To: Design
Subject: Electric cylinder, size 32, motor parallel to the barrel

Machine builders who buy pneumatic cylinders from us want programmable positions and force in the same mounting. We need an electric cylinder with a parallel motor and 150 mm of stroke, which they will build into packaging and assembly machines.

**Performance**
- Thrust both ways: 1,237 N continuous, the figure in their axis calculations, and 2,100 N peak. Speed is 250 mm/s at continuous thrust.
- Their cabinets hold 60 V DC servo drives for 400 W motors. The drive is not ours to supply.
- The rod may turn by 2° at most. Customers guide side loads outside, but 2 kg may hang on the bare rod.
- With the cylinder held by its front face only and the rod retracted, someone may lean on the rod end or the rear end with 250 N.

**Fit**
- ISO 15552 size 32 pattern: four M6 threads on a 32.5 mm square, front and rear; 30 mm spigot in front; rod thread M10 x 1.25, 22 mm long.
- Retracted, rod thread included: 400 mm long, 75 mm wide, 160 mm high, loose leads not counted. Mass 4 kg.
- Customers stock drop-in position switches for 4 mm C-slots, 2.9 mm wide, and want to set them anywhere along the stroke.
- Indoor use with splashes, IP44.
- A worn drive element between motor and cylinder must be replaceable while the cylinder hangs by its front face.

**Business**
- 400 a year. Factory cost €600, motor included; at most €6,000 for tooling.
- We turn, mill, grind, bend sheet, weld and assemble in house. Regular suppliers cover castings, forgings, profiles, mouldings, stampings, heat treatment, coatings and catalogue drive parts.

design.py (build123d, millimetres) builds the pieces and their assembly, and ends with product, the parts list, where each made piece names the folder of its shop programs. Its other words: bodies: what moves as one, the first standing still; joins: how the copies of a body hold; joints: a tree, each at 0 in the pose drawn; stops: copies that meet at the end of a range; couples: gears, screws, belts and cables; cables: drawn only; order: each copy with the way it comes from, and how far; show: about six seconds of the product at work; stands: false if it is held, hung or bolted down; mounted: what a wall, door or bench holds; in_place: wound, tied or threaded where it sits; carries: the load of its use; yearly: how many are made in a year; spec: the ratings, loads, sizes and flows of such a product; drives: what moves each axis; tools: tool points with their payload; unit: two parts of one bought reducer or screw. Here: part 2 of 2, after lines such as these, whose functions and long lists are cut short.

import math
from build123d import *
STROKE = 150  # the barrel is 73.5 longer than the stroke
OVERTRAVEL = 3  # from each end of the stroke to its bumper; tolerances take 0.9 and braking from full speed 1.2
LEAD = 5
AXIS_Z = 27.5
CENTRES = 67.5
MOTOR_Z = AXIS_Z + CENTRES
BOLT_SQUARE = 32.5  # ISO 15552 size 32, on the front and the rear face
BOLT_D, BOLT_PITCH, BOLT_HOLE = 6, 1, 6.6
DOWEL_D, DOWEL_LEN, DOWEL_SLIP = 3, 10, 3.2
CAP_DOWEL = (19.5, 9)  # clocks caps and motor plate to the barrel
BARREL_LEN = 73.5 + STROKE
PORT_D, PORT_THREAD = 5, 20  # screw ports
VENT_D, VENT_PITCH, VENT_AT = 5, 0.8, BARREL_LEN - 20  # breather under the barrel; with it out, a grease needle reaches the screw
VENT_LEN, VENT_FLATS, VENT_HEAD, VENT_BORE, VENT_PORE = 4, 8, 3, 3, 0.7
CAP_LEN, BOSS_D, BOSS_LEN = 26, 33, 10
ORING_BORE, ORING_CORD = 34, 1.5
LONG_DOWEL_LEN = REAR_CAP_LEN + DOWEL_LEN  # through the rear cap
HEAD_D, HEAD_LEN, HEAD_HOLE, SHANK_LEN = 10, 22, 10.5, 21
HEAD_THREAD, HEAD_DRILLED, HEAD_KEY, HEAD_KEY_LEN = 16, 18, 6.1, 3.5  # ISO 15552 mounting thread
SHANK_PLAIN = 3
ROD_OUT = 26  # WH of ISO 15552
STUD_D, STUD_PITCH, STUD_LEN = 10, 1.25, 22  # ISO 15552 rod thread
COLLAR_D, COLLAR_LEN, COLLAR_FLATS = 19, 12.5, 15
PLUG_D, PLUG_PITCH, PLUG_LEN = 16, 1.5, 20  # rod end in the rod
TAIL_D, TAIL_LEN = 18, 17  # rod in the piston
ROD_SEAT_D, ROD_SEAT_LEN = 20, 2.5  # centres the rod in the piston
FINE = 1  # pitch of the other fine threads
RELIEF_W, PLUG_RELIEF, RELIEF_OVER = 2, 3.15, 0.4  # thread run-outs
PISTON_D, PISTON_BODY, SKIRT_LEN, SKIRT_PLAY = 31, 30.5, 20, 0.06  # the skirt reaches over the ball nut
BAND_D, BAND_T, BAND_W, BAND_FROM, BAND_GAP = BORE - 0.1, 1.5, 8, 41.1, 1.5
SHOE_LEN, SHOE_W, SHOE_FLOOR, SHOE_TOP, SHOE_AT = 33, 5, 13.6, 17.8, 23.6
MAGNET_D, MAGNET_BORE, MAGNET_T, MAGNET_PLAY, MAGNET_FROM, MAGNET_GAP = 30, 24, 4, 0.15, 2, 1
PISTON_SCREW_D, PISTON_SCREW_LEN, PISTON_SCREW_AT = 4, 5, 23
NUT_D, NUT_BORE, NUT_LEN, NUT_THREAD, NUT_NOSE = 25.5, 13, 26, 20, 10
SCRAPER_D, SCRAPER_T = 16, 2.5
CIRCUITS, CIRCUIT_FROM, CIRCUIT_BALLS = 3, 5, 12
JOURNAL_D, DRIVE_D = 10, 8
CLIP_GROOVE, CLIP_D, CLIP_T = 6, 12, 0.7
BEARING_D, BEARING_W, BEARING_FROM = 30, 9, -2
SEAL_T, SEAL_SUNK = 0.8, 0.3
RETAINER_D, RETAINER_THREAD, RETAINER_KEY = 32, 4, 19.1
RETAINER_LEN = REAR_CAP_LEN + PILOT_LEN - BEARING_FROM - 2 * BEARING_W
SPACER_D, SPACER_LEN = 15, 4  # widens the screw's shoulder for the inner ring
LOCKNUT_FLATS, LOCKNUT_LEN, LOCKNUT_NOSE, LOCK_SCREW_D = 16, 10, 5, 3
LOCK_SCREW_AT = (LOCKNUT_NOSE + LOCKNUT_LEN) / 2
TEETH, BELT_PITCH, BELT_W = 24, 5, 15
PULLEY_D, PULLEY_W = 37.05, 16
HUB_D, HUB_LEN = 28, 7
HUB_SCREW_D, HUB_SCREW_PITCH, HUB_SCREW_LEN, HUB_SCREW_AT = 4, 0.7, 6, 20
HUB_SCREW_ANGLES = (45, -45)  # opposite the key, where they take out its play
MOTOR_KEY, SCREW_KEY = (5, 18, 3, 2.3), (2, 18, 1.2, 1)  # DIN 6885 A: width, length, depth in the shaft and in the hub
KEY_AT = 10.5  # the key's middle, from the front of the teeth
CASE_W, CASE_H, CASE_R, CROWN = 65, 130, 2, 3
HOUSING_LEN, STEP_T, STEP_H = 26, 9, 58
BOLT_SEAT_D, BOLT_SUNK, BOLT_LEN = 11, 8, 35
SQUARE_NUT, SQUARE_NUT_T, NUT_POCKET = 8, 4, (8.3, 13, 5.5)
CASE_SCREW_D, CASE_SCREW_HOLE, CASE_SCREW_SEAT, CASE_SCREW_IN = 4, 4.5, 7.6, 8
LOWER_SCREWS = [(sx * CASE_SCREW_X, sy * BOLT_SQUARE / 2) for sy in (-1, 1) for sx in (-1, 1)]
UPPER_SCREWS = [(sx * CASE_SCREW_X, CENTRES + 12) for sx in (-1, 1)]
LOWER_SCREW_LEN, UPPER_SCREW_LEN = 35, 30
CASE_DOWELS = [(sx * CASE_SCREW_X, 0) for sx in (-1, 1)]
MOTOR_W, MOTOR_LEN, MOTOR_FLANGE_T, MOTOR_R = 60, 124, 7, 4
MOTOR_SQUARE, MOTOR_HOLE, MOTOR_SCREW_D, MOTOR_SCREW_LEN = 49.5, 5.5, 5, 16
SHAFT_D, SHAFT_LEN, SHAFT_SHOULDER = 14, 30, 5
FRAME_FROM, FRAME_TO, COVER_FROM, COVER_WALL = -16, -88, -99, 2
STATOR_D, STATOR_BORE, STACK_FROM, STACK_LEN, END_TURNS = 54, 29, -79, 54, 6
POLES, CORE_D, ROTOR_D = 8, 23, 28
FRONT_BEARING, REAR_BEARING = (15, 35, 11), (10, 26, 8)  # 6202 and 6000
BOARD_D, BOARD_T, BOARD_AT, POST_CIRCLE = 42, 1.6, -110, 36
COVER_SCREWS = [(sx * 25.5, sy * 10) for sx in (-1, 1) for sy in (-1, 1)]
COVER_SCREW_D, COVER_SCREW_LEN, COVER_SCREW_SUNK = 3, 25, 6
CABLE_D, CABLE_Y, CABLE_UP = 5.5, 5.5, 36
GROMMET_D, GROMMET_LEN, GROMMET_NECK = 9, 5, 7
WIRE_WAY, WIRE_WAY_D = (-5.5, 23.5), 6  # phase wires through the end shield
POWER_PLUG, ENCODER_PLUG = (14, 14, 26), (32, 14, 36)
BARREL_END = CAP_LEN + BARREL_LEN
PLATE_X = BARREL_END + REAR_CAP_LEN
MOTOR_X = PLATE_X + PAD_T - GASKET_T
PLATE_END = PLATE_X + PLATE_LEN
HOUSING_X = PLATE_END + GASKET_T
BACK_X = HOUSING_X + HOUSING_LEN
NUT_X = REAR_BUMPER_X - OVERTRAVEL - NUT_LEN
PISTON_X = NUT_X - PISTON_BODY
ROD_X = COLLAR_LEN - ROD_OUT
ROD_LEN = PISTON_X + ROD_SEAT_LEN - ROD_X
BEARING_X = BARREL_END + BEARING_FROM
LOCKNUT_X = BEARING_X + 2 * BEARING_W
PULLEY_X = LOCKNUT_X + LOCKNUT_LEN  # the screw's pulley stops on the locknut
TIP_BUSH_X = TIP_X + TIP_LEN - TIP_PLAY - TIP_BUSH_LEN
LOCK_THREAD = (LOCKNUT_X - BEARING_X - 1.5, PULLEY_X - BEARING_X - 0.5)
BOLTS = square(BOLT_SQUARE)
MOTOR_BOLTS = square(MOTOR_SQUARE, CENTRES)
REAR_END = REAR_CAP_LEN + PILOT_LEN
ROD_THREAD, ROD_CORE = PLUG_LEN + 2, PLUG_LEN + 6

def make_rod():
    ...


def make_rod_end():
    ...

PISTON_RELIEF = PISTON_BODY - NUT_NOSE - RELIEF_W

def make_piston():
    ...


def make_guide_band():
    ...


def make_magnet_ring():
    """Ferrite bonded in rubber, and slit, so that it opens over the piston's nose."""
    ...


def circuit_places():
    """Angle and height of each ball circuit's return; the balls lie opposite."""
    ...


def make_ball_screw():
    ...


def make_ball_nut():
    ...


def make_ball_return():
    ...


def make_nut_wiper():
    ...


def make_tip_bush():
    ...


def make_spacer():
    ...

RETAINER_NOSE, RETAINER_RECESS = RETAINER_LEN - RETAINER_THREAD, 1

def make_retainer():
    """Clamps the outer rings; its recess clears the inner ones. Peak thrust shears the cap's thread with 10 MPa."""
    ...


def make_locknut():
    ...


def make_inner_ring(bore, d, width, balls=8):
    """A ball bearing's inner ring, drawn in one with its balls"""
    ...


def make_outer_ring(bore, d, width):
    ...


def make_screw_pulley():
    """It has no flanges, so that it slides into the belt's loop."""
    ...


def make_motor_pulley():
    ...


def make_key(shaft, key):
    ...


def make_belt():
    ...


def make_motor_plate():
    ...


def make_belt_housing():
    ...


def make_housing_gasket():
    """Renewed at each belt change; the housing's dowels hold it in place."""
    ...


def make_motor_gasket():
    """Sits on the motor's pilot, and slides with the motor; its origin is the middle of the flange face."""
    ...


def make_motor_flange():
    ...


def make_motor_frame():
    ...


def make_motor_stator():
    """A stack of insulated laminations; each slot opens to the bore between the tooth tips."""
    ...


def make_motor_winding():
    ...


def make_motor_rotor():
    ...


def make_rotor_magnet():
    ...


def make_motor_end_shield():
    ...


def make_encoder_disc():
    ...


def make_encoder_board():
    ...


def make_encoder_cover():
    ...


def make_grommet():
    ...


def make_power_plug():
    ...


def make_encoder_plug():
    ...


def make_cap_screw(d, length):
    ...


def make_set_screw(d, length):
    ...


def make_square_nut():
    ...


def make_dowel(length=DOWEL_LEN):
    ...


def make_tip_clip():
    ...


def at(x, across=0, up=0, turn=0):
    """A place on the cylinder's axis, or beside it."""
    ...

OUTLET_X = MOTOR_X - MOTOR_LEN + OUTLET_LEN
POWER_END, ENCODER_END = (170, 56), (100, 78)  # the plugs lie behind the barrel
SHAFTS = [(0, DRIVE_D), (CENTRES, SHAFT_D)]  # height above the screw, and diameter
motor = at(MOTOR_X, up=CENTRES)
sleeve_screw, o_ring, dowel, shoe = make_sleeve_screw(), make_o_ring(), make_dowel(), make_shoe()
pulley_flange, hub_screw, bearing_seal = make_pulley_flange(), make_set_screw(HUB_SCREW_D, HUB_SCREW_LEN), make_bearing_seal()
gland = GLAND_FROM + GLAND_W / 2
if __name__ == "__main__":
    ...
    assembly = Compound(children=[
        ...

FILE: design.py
        *[at(x) * o_ring for x in (CAP_LEN + gland, BARREL_END - gland)],  # Cap seal
        at(BARREL_END - DOWEL_LEN / 2, *CAP_DOWEL) * make_dowel(LONG_DOWEL_LEN),  # Long dowel-1
        at(CAP_LEN - DOWEL_LEN / 2, *CAP_DOWEL) * dowel,  # Dowel-1
        *[at(PLATE_END - DOWEL_LEN / 2, *p) * dowel for p in CASE_DOWELS],  # Dowel
        at(ROD_X) * make_rod(),  # Rod-1
        at(-ROD_OUT) * make_rod_end(),  # Rod end-1
        at(PISTON_X) * make_piston(),  # Piston-1
        at(PISTON_X + BAND_FROM) * make_guide_band(),  # Guide band-1
        at(PISTON_X + MAGNET_FROM) * make_magnet_ring(),  # Magnet ring-1
        *[Location((PISTON_X + SHOE_AT, 0, AXIS_Z), (a, 0, 0)) * Pos(Z=SHOE_FLOOR) * shoe for a in (0, 180)],  # Shoe
        at(PISTON_X + PISTON_SCREW_AT, NUT_THREAD / 2 + PISTON_SCREW_LEN) * Rot(Y=90) * make_set_screw(PISTON_SCREW_D, PISTON_SCREW_LEN),  # Piston set screw-1
        at(BEARING_X) * make_ball_screw(),  # Ball screw-1
        at(NUT_X) * make_ball_nut(),  # Ball nut-1
        *[at(NUT_X + z, turn=angle) * make_ball_return() for angle, z in circuit_places()],  # Ball return
        *[at(NUT_X + z) * make_nut_wiper() for z in (-NUT_NOSE, NUT_LEN - SCRAPER_T)],  # Nut wiper
        at(TIP_BUSH_X) * make_tip_bush(),  # Tip bush-1
        at(TIP_BUSH_X - CLIP_T) * make_tip_clip(),  # Tip clip-1
        *[at(BEARING_X + k * BEARING_W) * make_outer_ring(JOURNAL_D, BEARING_D, BEARING_W) for k in (0, 1)],  # Screw bearing outer
        *[at(BEARING_X + k * BEARING_W) * make_inner_ring(JOURNAL_D, BEARING_D, BEARING_W) for k in (0, 1)],  # Screw bearing inner
        *[at(BEARING_X + k * BEARING_W + z) * bearing_seal for k in (0, 1) for z in (SEAL_SUNK, BEARING_W - SEAL_SUNK - SEAL_T)],  # Screw bearing seal
        at(LOCKNUT_X) * make_retainer(),  # Retainer-1
        at(BEARING_X - SPACER_LEN) * make_spacer(),  # Spacer-1
        at(LOCKNUT_X) * make_locknut(),  # Locknut-1
        at(LOCKNUT_X + LOCK_SCREW_AT, up=LOCKNUT_FLATS / 2) * Rot(X=-90) * make_set_screw(LOCK_SCREW_D, LOCK_SCREW_D),  # Locknut set screw-1
        at(PLATE_X) * make_motor_plate(),  # Motor plate-1
        *[at(PLATE_END - BOLT_SUNK, *p) * make_cap_screw(BOLT_D, BOLT_LEN) for p in BOLTS],  # Rear screw
        at(PULLEY_X) * make_screw_pulley(),  # Screw pulley-1
        at(PULLEY_X, up=CENTRES) * make_motor_pulley(),  # Motor pulley-1
        *[at(PULLEY_X + z, up=CENTRES) * Rot(X=flip) * pulley_flange for z, flip in ((0, 180), (PULLEY_W, 0))],  # Pulley flange
        at(PULLEY_X + KEY_AT) * make_key(DRIVE_D, SCREW_KEY),  # Screw key-1
        at(PULLEY_X + KEY_AT, up=CENTRES) * make_key(SHAFT_D, MOTOR_KEY),  # Motor key-1
        *[at(PULLEY_X + HUB_SCREW_AT, 0, up, a) * Pos(d / 2 + HUB_SCREW_LEN, 0) * Rot(Y=90) * hub_screw for up, d in SHAFTS for a in HUB_SCREW_ANGLES],  # Pulley set screw
        at(PULLEY_X + (PULLEY_W - BELT_W) / 2) * make_belt(),  # Belt-1
        at(PLATE_END) * make_housing_gasket(),  # Housing gasket-1
        at(HOUSING_X) * make_belt_housing(),  # Belt housing-1
        *[at(HOUSING_X + LOWER_SCREW_LEN - CASE_SCREW_IN, *p) * make_cap_screw(CASE_SCREW_D, LOWER_SCREW_LEN) for p in LOWER_SCREWS],  # Lower housing screw
        *[at(HOUSING_X + UPPER_SCREW_LEN - CASE_SCREW_IN, *p) * make_cap_screw(CASE_SCREW_D, UPPER_SCREW_LEN) for p in UPPER_SCREWS],  # Upper housing screw
        *[at(MOTOR_X - MOTOR_FLANGE_T, *p) * Rot(X=180) * make_cap_screw(MOTOR_SCREW_D, MOTOR_SCREW_LEN) for p in MOTOR_BOLTS],  # Motor screw
        *[at(PLATE_END - NUT_POCKET[2], *p) * make_square_nut() for p in MOTOR_BOLTS],  # Square nut
        motor * make_motor_gasket(),  # Motor gasket-1
        motor * make_motor_flange(),  # Motor flange-1
        motor * make_motor_frame(),  # Motor frame-1
        motor * make_motor_stator(),  # Motor stator-1
        motor * make_motor_winding(),  # Motor winding-1
        motor * make_motor_rotor(),  # Motor rotor-1
        *[motor * Rot(Z=360 / POLES * (k + 0.5)) * make_rotor_magnet() for k in range(POLES)],  # Rotor magnet
        motor * Pos(Z=-FRONT_BEARING[2]) * make_outer_ring(*FRONT_BEARING),  # Motor front bearing outer-1
        motor * Pos(Z=-FRONT_BEARING[2]) * make_inner_ring(*FRONT_BEARING),  # Motor front bearing inner-1
        motor * Pos(Z=FRAME_TO - REAR_BEARING[2]) * make_outer_ring(*REAR_BEARING),  # Motor rear bearing outer-1
        motor * Pos(Z=FRAME_TO - REAR_BEARING[2]) * make_inner_ring(*REAR_BEARING),  # Motor rear bearing inner-1
        motor * make_motor_end_shield(),  # Motor end shield-1
        motor * make_encoder_disc(),  # Encoder disc-1
        motor * make_encoder_board(),  # Encoder board-1
        motor * make_encoder_cover(),  # Encoder cover-1
        *[motor * Pos(x, y, COVER_SCREW_SUNK - MOTOR_LEN) * Rot(X=180) * make_cap_screw(COVER_SCREW_D, COVER_SCREW_LEN) for x, y in COVER_SCREWS],  # Cover screw
        *[at(OUTLET_X, y, CENTRES + CABLE_UP) * make_grommet() for y in (-CABLE_Y, CABLE_Y)],  # Grommet
        at(*POWER_END, POWER_PLUG[1] / 2 - AXIS_Z) * make_power_plug(),  # Power plug-1
        at(*ENCODER_END, ENCODER_PLUG[1] / 2 - AXIS_Z) * make_encoder_plug(),  # Encoder plug-1
    ])


# ---- The product
RATED_N, PEAK_N, RATED_NM, RATED_RPM, HAND_N = 1237, 2100, 1.27, 3000, 250
EFFICIENCY = 0.95 * 0.9  # belt and ball screw
NUT_N = EFFICIENCY * 2 * math.pi * 1000 * RATED_NM / LEAD
SERVO = "brushless servo motor 60 mm, 60 V 400 W, 1.27 Nm at 3000 rpm, with incremental encoder and leads"
BALL_SCREW = "rolled ball screw 12 x 5 with machined ends and M20x1 nose nut"
THRUST_BEARING = "sealed angular contact ball bearing 7200 B 2RS, 10 x 30 x 9, 40 degrees, in a matched back-to-back (DB) pair with light preload"
PLAIN_PULLEY = "timing pulley HTD 24-5M-15 without flanges, bore 8 H7 with keyway and two tapped holes"
FLANGED_PULLEY = "timing pulley HTD 24-5M-15 with two flanges, bore 14 H7 with keyway and two tapped holes"
ALUMINIUM, STEEL = "aluminium 6061-T6", "free-cutting steel 11SMnPb30"
MOTOR_BLACK, CAP_GREY, CASE_GREY = "#1e1e1e paint", "#4c4c4c anodised", "#adadab anodised"
FRONT, REAR, ABOVE, BELOW = [-1, 0, 0], [1, 0, 0], [0, 0, 1], [0, 0, -1]
CABLE_Z = MOTOR_Z + CABLE_UP
HUB_SCREW_WAYS = [(math.cos(math.radians(a)), math.sin(math.radians(a))) for a in HUB_SCREW_ANGLES]


def copies(name, count):
    return [f"{name}-{k + 1}" for k in range(count)]


def thread(male, d, pitch, start, end, place=(0, 0)):
    return {"male": male, "d": d, "pitch": pitch, "from": [*place, start], "to": [*place, end]}


def hub_threads(shaft):
    return [{"male": False, "d": HUB_SCREW_D, "pitch": HUB_SCREW_PITCH, "from": [x * HUB_D / 2, y * HUB_D / 2, HUB_SCREW_AT],
             "to": [x * shaft / 2, y * shaft / 2, HUB_SCREW_AT]} for x, y in HUB_SCREW_WAYS]


def made(folder, material, finish, *threads, **more):
    return {"folder": folder, "material": material, "finish": finish, **({"threads": list(threads)} if threads else {}), **more}


def bought(name, material, finish, grams, *threads):
    return {"bought": name, "material": material, "finish": finish, "grams": grams, **({"threads": list(threads)} if threads else {})}


def put(names, way, travel):
    return {"put": [names] if isinstance(names, str) else names, "from": way, "travel": travel}


def cable(d, finish, *points):
    return {"d": d, "finish": finish, "through": [["frame", list(place), list(way)] for place, way in points]}


def lead(y, lift, arch, end):
    """From its grommet along the motor, over the belt housing, and down behind it to its plug."""
    far = CASE_W / 2 + 18 + y
    return cable(
        CABLE_D, "black rubber",
        ((OUTLET_X - COVER_WALL, y, CABLE_Z), REAR),
        ((OUTLET_X + 2 * GROMMET_LEN, y, CABLE_Z), REAR),
        ((MOTOR_X - 20, y, CABLE_Z + lift), (1, 0, 0.08)),
        ((BACK_X - 11, y, CABLE_Z + arch), REAR),
        ((BACK_X + 9, y + 1, CABLE_Z + arch - 8), (1, 0.15, -0.8)),
        ((BACK_X + 25, y + 16, MOTOR_Z + 5), (0.3, 0.55, -1)),
        ((BACK_X + 38, far, STEP_H - 15), (0, 0.4, -1)),
        ((BACK_X, end[1], POWER_PLUG[1] / 2), FRONT),
        ((*end, POWER_PLUG[1] / 2), FRONT))


def phase_wire(angle, finish):
    """From the power lead's end, through the end shield, to the winding."""
    dy, dz = math.cos(math.radians(angle)), math.sin(math.radians(angle))
    y, z = WIRE_WAY[0] + dy, MOTOR_Z + WIRE_WAY[1] - dz
    return cable(
        1.5, finish,
        ((OUTLET_X - COVER_WALL, y, CABLE_Z + dz), FRONT),
        ((OUTLET_X - COVER_WALL - 6 - dz, y, (CABLE_Z + dz + z) / 2), BELOW),
        ((OUTLET_X - COVER_WALL, y, z), REAR),
        ((MOTOR_X + STACK_FROM - END_TURNS, y, z), REAR))


ROTOR = ["Motor rotor-1", *copies("Rotor magnet", POLES), "Motor front bearing inner-1", "Motor rear bearing inner-1", "Encoder disc-1"]
MOTOR_CASE = [
    "Motor flange-1", "Motor frame-1", "Motor stator-1", "Motor winding-1", "Motor front bearing outer-1", "Motor rear bearing outer-1",
    "Motor end shield-1", "Encoder board-1", "Encoder cover-1", *copies("Cover screw", 4), *copies("Grommet", 2)]
NUT = ["Ball nut-1", *copies("Ball return", CIRCUITS), *copies("Nut wiper", 2)]
HUB_SCREWS, SEALS = copies("Pulley set screw", 4), copies("Screw bearing seal", 4)
MOTOR_PULLEY = ["Motor pulley-1", *copies("Pulley flange", 2)]

product = {
    "name": "Electric cylinder with parallel motor, size 32, 150 mm stroke",
    "yearly": 400,
    "pieces": {
        "Barrel": made("barrel", "aluminium 6063-T6", "aluminium",
                       *[thread(False, BOLT_D, BOLT_PITCH, a, b, p) for p in BOLTS for a, b in ((0, PORT_THREAD), (BARREL_LEN, BARREL_LEN - PORT_THREAD))]),
        "Front cap": made("front_cap", ALUMINIUM, CAP_GREY),
        "Rear cap": made("rear_cap", ALUMINIUM, CAP_GREY, thread(False, RETAINER_D, FINE, REAR_END, REAR_END - RETAINER_THREAD)),
        "Sleeve screw": made("sleeve_screw", STEEL, "zinc steel", thread(True, BOLT_D, BOLT_PITCH, HEAD_LEN + SHANK_PLAIN, HEAD_LEN + SHANK_LEN), thread(False, BOLT_D, BOLT_PITCH, 0, HEAD_THREAD)),
        "Front bumper": made("front_bumper", "rubber NBR", "black rubber"),
        "Rear bumper": made("rear_bumper", "rubber NBR", "black rubber"),
        "Rod": made("rod", "steel C45", "chrome", thread(False, PLUG_D, PLUG_PITCH, 0, ROD_THREAD), thread(True, TAIL_D, FINE, ROD_LEN + RELIEF_W, ROD_LEN + TAIL_LEN)),
        "Rod end": made("rod_end", STEEL, "zinc steel", thread(True, STUD_D, STUD_PITCH, -RELIEF_W, -STUD_LEN),
                        thread(True, PLUG_D, PLUG_PITCH, COLLAR_LEN + PLUG_RELIEF, COLLAR_LEN + PLUG_LEN)),
        "Piston": made("piston", ALUMINIUM, "aluminium", thread(False, TAIL_D, FINE, ROD_SEAT_LEN, PISTON_RELIEF),
                       thread(False, NUT_THREAD, FINE, PISTON_BODY, PISTON_RELIEF + RELIEF_W)),
        "Guide band": made("guide_band", "PTFE", "#5a4632 plastic", flexible=True),
        "Shoe": made("shoe", "acetal (POM)", "white plastic"),
        "Tip bush": made("tip_bush", "acetal (POM)", "white plastic"),
        "Retainer": made("retainer", STEEL, "blackened steel", thread(True, RETAINER_D, FINE, RETAINER_LEN, RETAINER_NOSE)),
        "Spacer": made("spacer", STEEL, "blackened steel"),
        "Locknut": made("locknut", STEEL, "blackened steel", thread(False, JOURNAL_D, FINE, 0, LOCKNUT_LEN)),
        "Motor plate": made("motor_plate", ALUMINIUM, CASE_GREY),
        "Belt housing": made("belt_housing", ALUMINIUM, CASE_GREY),
        # Both gaskets are cut from sheet of NBR-bonded fibre, which settles less than plain rubber
        "Housing gasket": made("housing_gasket", "rubber NBR", "black rubber"),
        "Motor gasket": made("motor_gasket", "rubber NBR", "black rubber"),
        "Screw pulley": bought(PLAIN_PULLEY, ALUMINIUM, "aluminium", 48, *hub_threads(DRIVE_D)),
        "Motor pulley": bought(FLANGED_PULLEY, ALUMINIUM, "aluminium", 45, *hub_threads(SHAFT_D)),
        "Pulley flange": bought(FLANGED_PULLEY, "steel DC01", "zinc steel", 6),
        "Screw key": bought("parallel key DIN 6885 A 2 x 2 x 18", "steel C45", "steel", 0.6),
        "Motor key": bought("parallel key DIN 6885 A 5 x 5 x 18", "steel C45", "steel", 3.3),
        "Breather": bought("breather plug M5 with sintered bronze filter", "brass C360", "brass", 1.7, thread(True, VENT_D, VENT_PITCH, 0, -VENT_LEN)),
        "Rod bush": bought("oiled sintered bronze bush ISO 2795, 20 x 24 x 25", "sintered bronze", "bronze", 23),
        "Rod wiper": bought("double-lip polyurethane rod wiper 20 x 26 x 5.5", "TPU", "black rubber", 1),
        "Magnet ring": bought("slit ring magnet of rubber-bonded ferrite 30 x 24 x 4", "rubber NBR", "dark grey plastic", 4),
        "Belt": bought("toothed belt HTD 255-5M-15", "rubber CR", "black rubber", 15),
        "Ball screw": bought(BALL_SCREW, "alloy steel 42CrMo4", "steel", 200, thread(True, JOURNAL_D, FINE, *LOCK_THREAD)),
        "Ball nut": bought(BALL_SCREW, "case-hardening steel 16MnCr5", "steel", 88, thread(True, NUT_THREAD, FINE, 0, -NUT_NOSE)),
        "Ball return": bought(BALL_SCREW, "PA6", "black plastic", 0.2),
        "Nut wiper": bought(BALL_SCREW, "PA6", "#1c4f6e plastic", 0.2),
        "Screw bearing outer": bought(THRUST_BEARING, "bearing steel 100Cr6", "steel", 17),
        "Screw bearing inner": bought(THRUST_BEARING, "bearing steel 100Cr6", "steel", 14),
        "Screw bearing seal": bought(THRUST_BEARING, "rubber NBR", "black rubber", 0.5),
        "Motor flange": bought(SERVO, "aluminium A380", MOTOR_BLACK, 85),
        "Motor frame": bought(SERVO, "aluminium 6063-T6", MOTOR_BLACK, 150),
        "Motor stator": bought(SERVO, "electrical steel", "steel", 425),
        "Motor winding": bought(SERVO, "copper", "copper", 200),
        "Motor rotor": bought(SERVO, "steel C45", "steel", 285),
        "Rotor magnet": bought(SERVO, "neodymium", "nickel", 9),
        "Motor front bearing outer": bought(SERVO, "bearing steel 100Cr6", "steel", 25),
        "Motor front bearing inner": bought(SERVO, "bearing steel 100Cr6", "steel", 20),
        "Motor rear bearing outer": bought(SERVO, "bearing steel 100Cr6", "steel", 11),
        "Motor rear bearing inner": bought(SERVO, "bearing steel 100Cr6", "steel", 8),
        "Motor end shield": bought(SERVO, "aluminium A380", MOTOR_BLACK, 72,
                                   *[thread(False, COVER_SCREW_D, 0.5, COVER_FROM, COVER_FROM + COVER_SCREW_SUNK + 2, p) for p in COVER_SCREWS]),
        "Encoder disc": bought(SERVO, ALUMINIUM, "chrome", 4),
        "Encoder board": bought(SERVO, "FR4", "green plastic", 6),
        "Encoder cover": bought(SERVO, "PA6-GF30", MOTOR_BLACK, 32),
        "Cover screw": bought(SERVO, "steel", "blackened steel", 1.5, thread(True, COVER_SCREW_D, 0.5, 0, -COVER_SCREW_LEN)),
        "Grommet": bought(SERVO, "rubber NBR", "black rubber", 0.3),
        "Power plug": bought("keyed 4-pole motor plug 25 A, on the motor's lead", "PA6", "black plastic", 8),
        "Encoder plug": bought("15-pole high-density D-sub plug, on the encoder's lead", "ABS", "black plastic", 20),
        "Square nut": bought("square nut DIN 557 M5", "steel", "zinc steel", 1.4, thread(False, MOTOR_SCREW_D, 0.8, 0, SQUARE_NUT_T)),
        "Cap seal": {"bought": f"ORING {ORING_BORE}x{ORING_CORD}", "material": "rubber NBR"},
        "Dowel": {"bought": f"ISO2338 {DOWEL_D}x{DOWEL_LEN}"},
        "Long dowel": {"bought": f"ISO2338 {DOWEL_D}x{LONG_DOWEL_LEN}"},
        "Tip clip": {"bought": f"DIN6799 {CLIP_GROOVE}"},
        # All these screws are bought with a locking patch
        "Pulley set screw": {"bought": f"ISO4026 M{HUB_SCREW_D}x{HUB_SCREW_LEN}"},
        "Piston set screw": {"bought": f"ISO4026 M{PISTON_SCREW_D}x{PISTON_SCREW_LEN}"},
        "Locknut set screw": {"bought": f"ISO4026 M{LOCK_SCREW_D}x{LOCK_SCREW_D}"},
        "Rear screw": {"bought": f"ISO4762 M{BOLT_D}x{BOLT_LEN}", "finish": "zinc steel"},
        "Motor screw": {"bought": f"ISO4762 M{MOTOR_SCREW_D}x{MOTOR_SCREW_LEN}", "finish": "zinc steel"},
        "Lower housing screw": {"bought": f"ISO4762 M{CASE_SCREW_D}x{LOWER_SCREW_LEN}", "finish": "zinc steel"},
        "Upper housing screw": {"bought": f"ISO4762 M{CASE_SCREW_D}x{UPPER_SCREW_LEN}", "finish": "zinc steel"},
    },
    # Balls go with their nut or inner ring, and the tip bush, which floats between screw and rod, with the screw
    "bodies": {
        "frame": ["Barrel-1"],
        "rod": ["Rod-1", "Rod end-1", "Piston-1", "Guide band-1", "Magnet ring-1", *copies("Shoe", 2), "Piston set screw-1", *NUT],
        "screw": ["Ball screw-1", "Tip bush-1", "Tip clip-1", *copies("Screw bearing inner", 2), "Spacer-1", "Locknut-1", "Locknut set screw-1",
                  "Screw key-1", "Screw pulley-1", *HUB_SCREWS[:2]],
        "rotor": [*ROTOR, "Motor key-1", *MOTOR_PULLEY, *HUB_SCREWS[2:]],
    },
    "joins": [
        ["Rod bush-1", "Front cap-1", "press"], ["Rod wiper-1", "Front cap-1", "snap"],
        ["Front bumper-1", "Front cap-1", "glue"], ["Rear bumper-1", "Rear cap-1", "glue"],
        # As the ball nut's maker fits them
        *[[wiper, "Ball nut-1", "press"] for wiper in copies("Nut wiper", 2)],
        *[[insert, "Ball nut-1", "glue"] for insert in copies("Ball return", CIRCUITS)],
        # Threads carry the load; the glue is a thread locker
        ["Rod end-1", "Rod-1", "glue"], ["Rod-1", "Piston-1", "glue"], ["Retainer-1", "Rear cap-1", "glue"],
        *[[shoe, "Piston-1", "press"] for shoe in copies("Shoe", 2)],
    ],
    "joints": [
        {"name": "stroke", "type": "slide", "on": "frame", "moves": "rod", "at": [PISTON_X, 0, AXIS_Z], "axis": FRONT, "range": [-OVERTRAVEL, STROKE + OVERTRAVEL]},
        {"name": "screw", "type": "hinge", "on": "frame", "moves": "screw", "at": [BEARING_X + BEARING_W, 0, AXIS_Z], "axis": REAR},
        {"name": "motor", "type": "hinge", "on": "frame", "moves": "rotor", "at": [MOTOR_X - FRONT_BEARING[2] / 2, 0, MOTOR_Z], "axis": REAR},
    ],
    # In work the drive stops short of the bumpers. If it fails at full speed, a bumper takes the 3.3 J in 2 mm with
    # about 4 kN; the bearings stand 10 kN.
    "stops": [
        {"joint": "stroke", "at": -OVERTRAVEL, "between": ["Ball nut-1", "Rear bumper-1"]},
        {"joint": "stroke", "at": STROKE + OVERTRAVEL, "between": ["Piston-1", "Front bumper-1"]},
    ],
    # The motor drives the screw, and the screw the rod; they are listed from the output back
    "couples": [
        {"follows": "screw", "drive": "stroke", "ratio": 360 / LEAD, "between": ["Ball screw-1", "Ball nut-1"], "unit": True},
        {"follows": "motor", "drive": "screw", "ratio": 1, "between": ["Motor pulley-1", "Screw pulley-1"], "belt": "Belt-1"},
    ],
    # 1.27 Nm give 1365 N at the nut, of which bearings, guides and wiper may take 128; the drive limits the peak to 2.15 Nm.
    "drives": [{"joint": "stroke", "by": ["Motor stator-1", "Motor rotor-1"], "rated": RATED_N, "peak": PEAK_N, "speed": RATED_RPM / 60 * LEAD, "brake": False}],
    "tools": [{"on": "Rod end-1", "at": [-ROD_OUT - STUD_LEN, 0, AXIS_Z], "payload_kg": 2}],
    "carries": [{"on": ["Rod end-1"], "newtons": PEAK_N, "way": way} for way in (REAR, FRONT)],
    # Rails, both fed and fused by the servo drive in its own cabinet:
    #   60 V bus, 7.7 A rated and 23.1 A peak: power plug, 450 mm lead, U, V and W to the winding, earth to the end shield.
    #   5 V, 0.2 A: encoder plug, 535 mm screened lead (supply, return, A, B, Z and commutation pairs), encoder board.
    # The stop button acts on the drive's SS1 input: it brakes the motor with 2.15 Nm, in 1.2 mm, and then cuts the torque.
    # No brake is fitted. Home and limit switches are accessories, dropped into the barrel's slots and wired to the drive.
    "cables": [
        lead(-CABLE_Y, 0.5, 6, POWER_END),
        lead(CABLE_Y, 7, 10, ENCODER_END),
        *[phase_wire(angle, f"{colour} plastic") for angle, colour in ((90, "red"), (210, "white"), (330, "blue"))],
        cable(1.5, "green plastic", ((OUTLET_X - COVER_WALL, -CABLE_Y, CABLE_Z), FRONT), ((OUTLET_X - 11, -CABLE_Y + 2, CABLE_Z - 6), BELOW),
              ((MOTOR_X + COVER_FROM, 0, MOTOR_Z + WIRE_WAY[1]), REAR)),
        cable(1.5, "grey plastic", ((OUTLET_X - COVER_WALL, CABLE_Y, CABLE_Z), FRONT), ((MOTOR_X + BOARD_AT - 4, CABLE_Y, CABLE_Z - 8), BELOW),
              ((MOTOR_X + BOARD_AT - 4, CABLE_Y, MOTOR_Z + 14.5), BELOW)),
    ],
    "order": [
        {"put": ["Rear cap-1"]},
        put(["Screw bearing outer-1", "Screw bearing inner-1", *SEALS[:2]], REAR, 30),  # its outer ring's broad face to the rear
        put(["Screw bearing outer-2", "Screw bearing inner-2", *SEALS[2:]], REAR, 30),  # its outer ring's broad face to the front
        put("Retainer-1", REAR, 15),  # 25 Nm
        put(["Rear bumper-1", "Cap seal-2", "Long dowel-1"], FRONT, 25),
        {"group": "screw", "steps": [{"put": ["Ball screw-1", *NUT]}, put("Spacer-1", REAR, 60)]},
        put("@screw", FRONT, 70),
        put("Locknut-1", REAR, 40),
        put("Locknut set screw-1", ABOVE, 25),
        {"group": "piston", "steps": [{"put": ["Piston-1"]}, put("Magnet ring-1", FRONT, 10), put("Guide band-1", REAR, 15),
                                      put("Shoe-1", ABOVE, 15), put("Shoe-2", BELOW, 15)]},
        put("@piston", FRONT, 225),
        put("Piston set screw-1", [0, 1, 0], 20),
        put("Tip bush-1", FRONT, 20),
        put("Tip clip-1", [0, -1, 0], 15),
        {"group": "rod", "steps": [{"put": ["Rod-1"]}, put("Rod end-1", FRONT, 30)]},
        put("@rod", FRONT, 200),  # tightened by the rod end's flats, against a hook spanner on the ball nut
        put("Barrel-1", FRONT, 300),  # nut, screw, bore and both keyways are first given class 2 bearing grease
        put("Breather-1", BELOW, 15),
        {"group": "front cap", "steps": [
            {"put": ["Front cap-1"]}, put("Rod bush-1", REAR, 40), put("Rod wiper-1", FRONT, 10), put(["Front bumper-1", "Cap seal-1", "Dowel-1"], REAR, 20)]},
        put("@front cap", FRONT, 85),
        put(copies("Sleeve screw", 4), FRONT, 60),
        # The square nuts lie in a nest on the bench, which backs them while the screws are started; these are left loose.
        {"group": "motor unit", "steps": [
            {"put": copies("Square nut", 4)}, put("Motor plate-1", FRONT, 30), put("Motor gasket-1", FRONT, 30), put([*MOTOR_CASE, *ROTOR], FRONT, 40),
            put(copies("Motor screw", 4), FRONT, 140), put("Motor key-1", [0, -1, 0], 40), put(MOTOR_PULLEY, REAR, 30),
            *[put(screw, [0, *way], 40) for screw, way in zip(HUB_SCREWS[2:], HUB_SCREW_WAYS)]]},
        put("@motor unit", REAR, 160),
        put(copies("Rear screw", 4), REAR, 70),
        put("Screw key-1", [0, -1, 0], 40),
        put(["Dowel-2", "Dowel-3"], REAR, 30),
        {"put": ["Belt-1"], "in_place": "opened"},  # the slack loop is spread over the flange, and hangs on the motor's pulley
        put("Screw pulley-1", REAR, 30),
        *[put(screw, [0, *way], 40) for screw, way in zip(HUB_SCREWS[:2], HUB_SCREW_WAYS)],
        # A spring balance on the pulley's hub draws the motor up with 150 N, and its screws are tightened.
        put("Housing gasket-1", REAR, 30),
        put("Belt housing-1", REAR, 30),
        put([*copies("Lower housing screw", 4), *copies("Upper housing screw", 2)], REAR, 50),
        put(["Power plug-1", "Encoder plug-1"], [0, 1, 0], 30),  # they come on the motor's leads
    ],
    "show": [
        {"move": {"stroke": 60}, "seconds": 1.2},
        {"move": {"stroke": STROKE}, "seconds": 1.8},
        {"move": {"stroke": 100}, "seconds": 1.2},
        {"move": {"stroke": 0}, "seconds": 1.8},
    ],
    "stands": False,
    "mounted": copies("Sleeve screw", 4),
    "spec": {
        "grams": 3720,
        "volts": 60, "watts": 400, "ip": 44,
        # rated: the motor's torque as a force at the nut, after the losses of belt and screw
        "work": [{"drive": "stroke", "by": "motor", "out": "stroke", "travel": STROKE, "newtons": RATED_N, "rated": round(NUT_N)}],
        "loads": [{"on": copy, "newtons": HAND_N, "way": BELOW} for copy in ("Rod end-1", "Belt housing-1")],
        "mates": [["Rod end-1", "M10x1.25"], ["Front cap-1", f"holes {BOLT_SQUARE}"], ["Belt housing-1", f"holes {BOLT_SQUARE}"], ["Sleeve screw-1", "M6"]],
    },
}
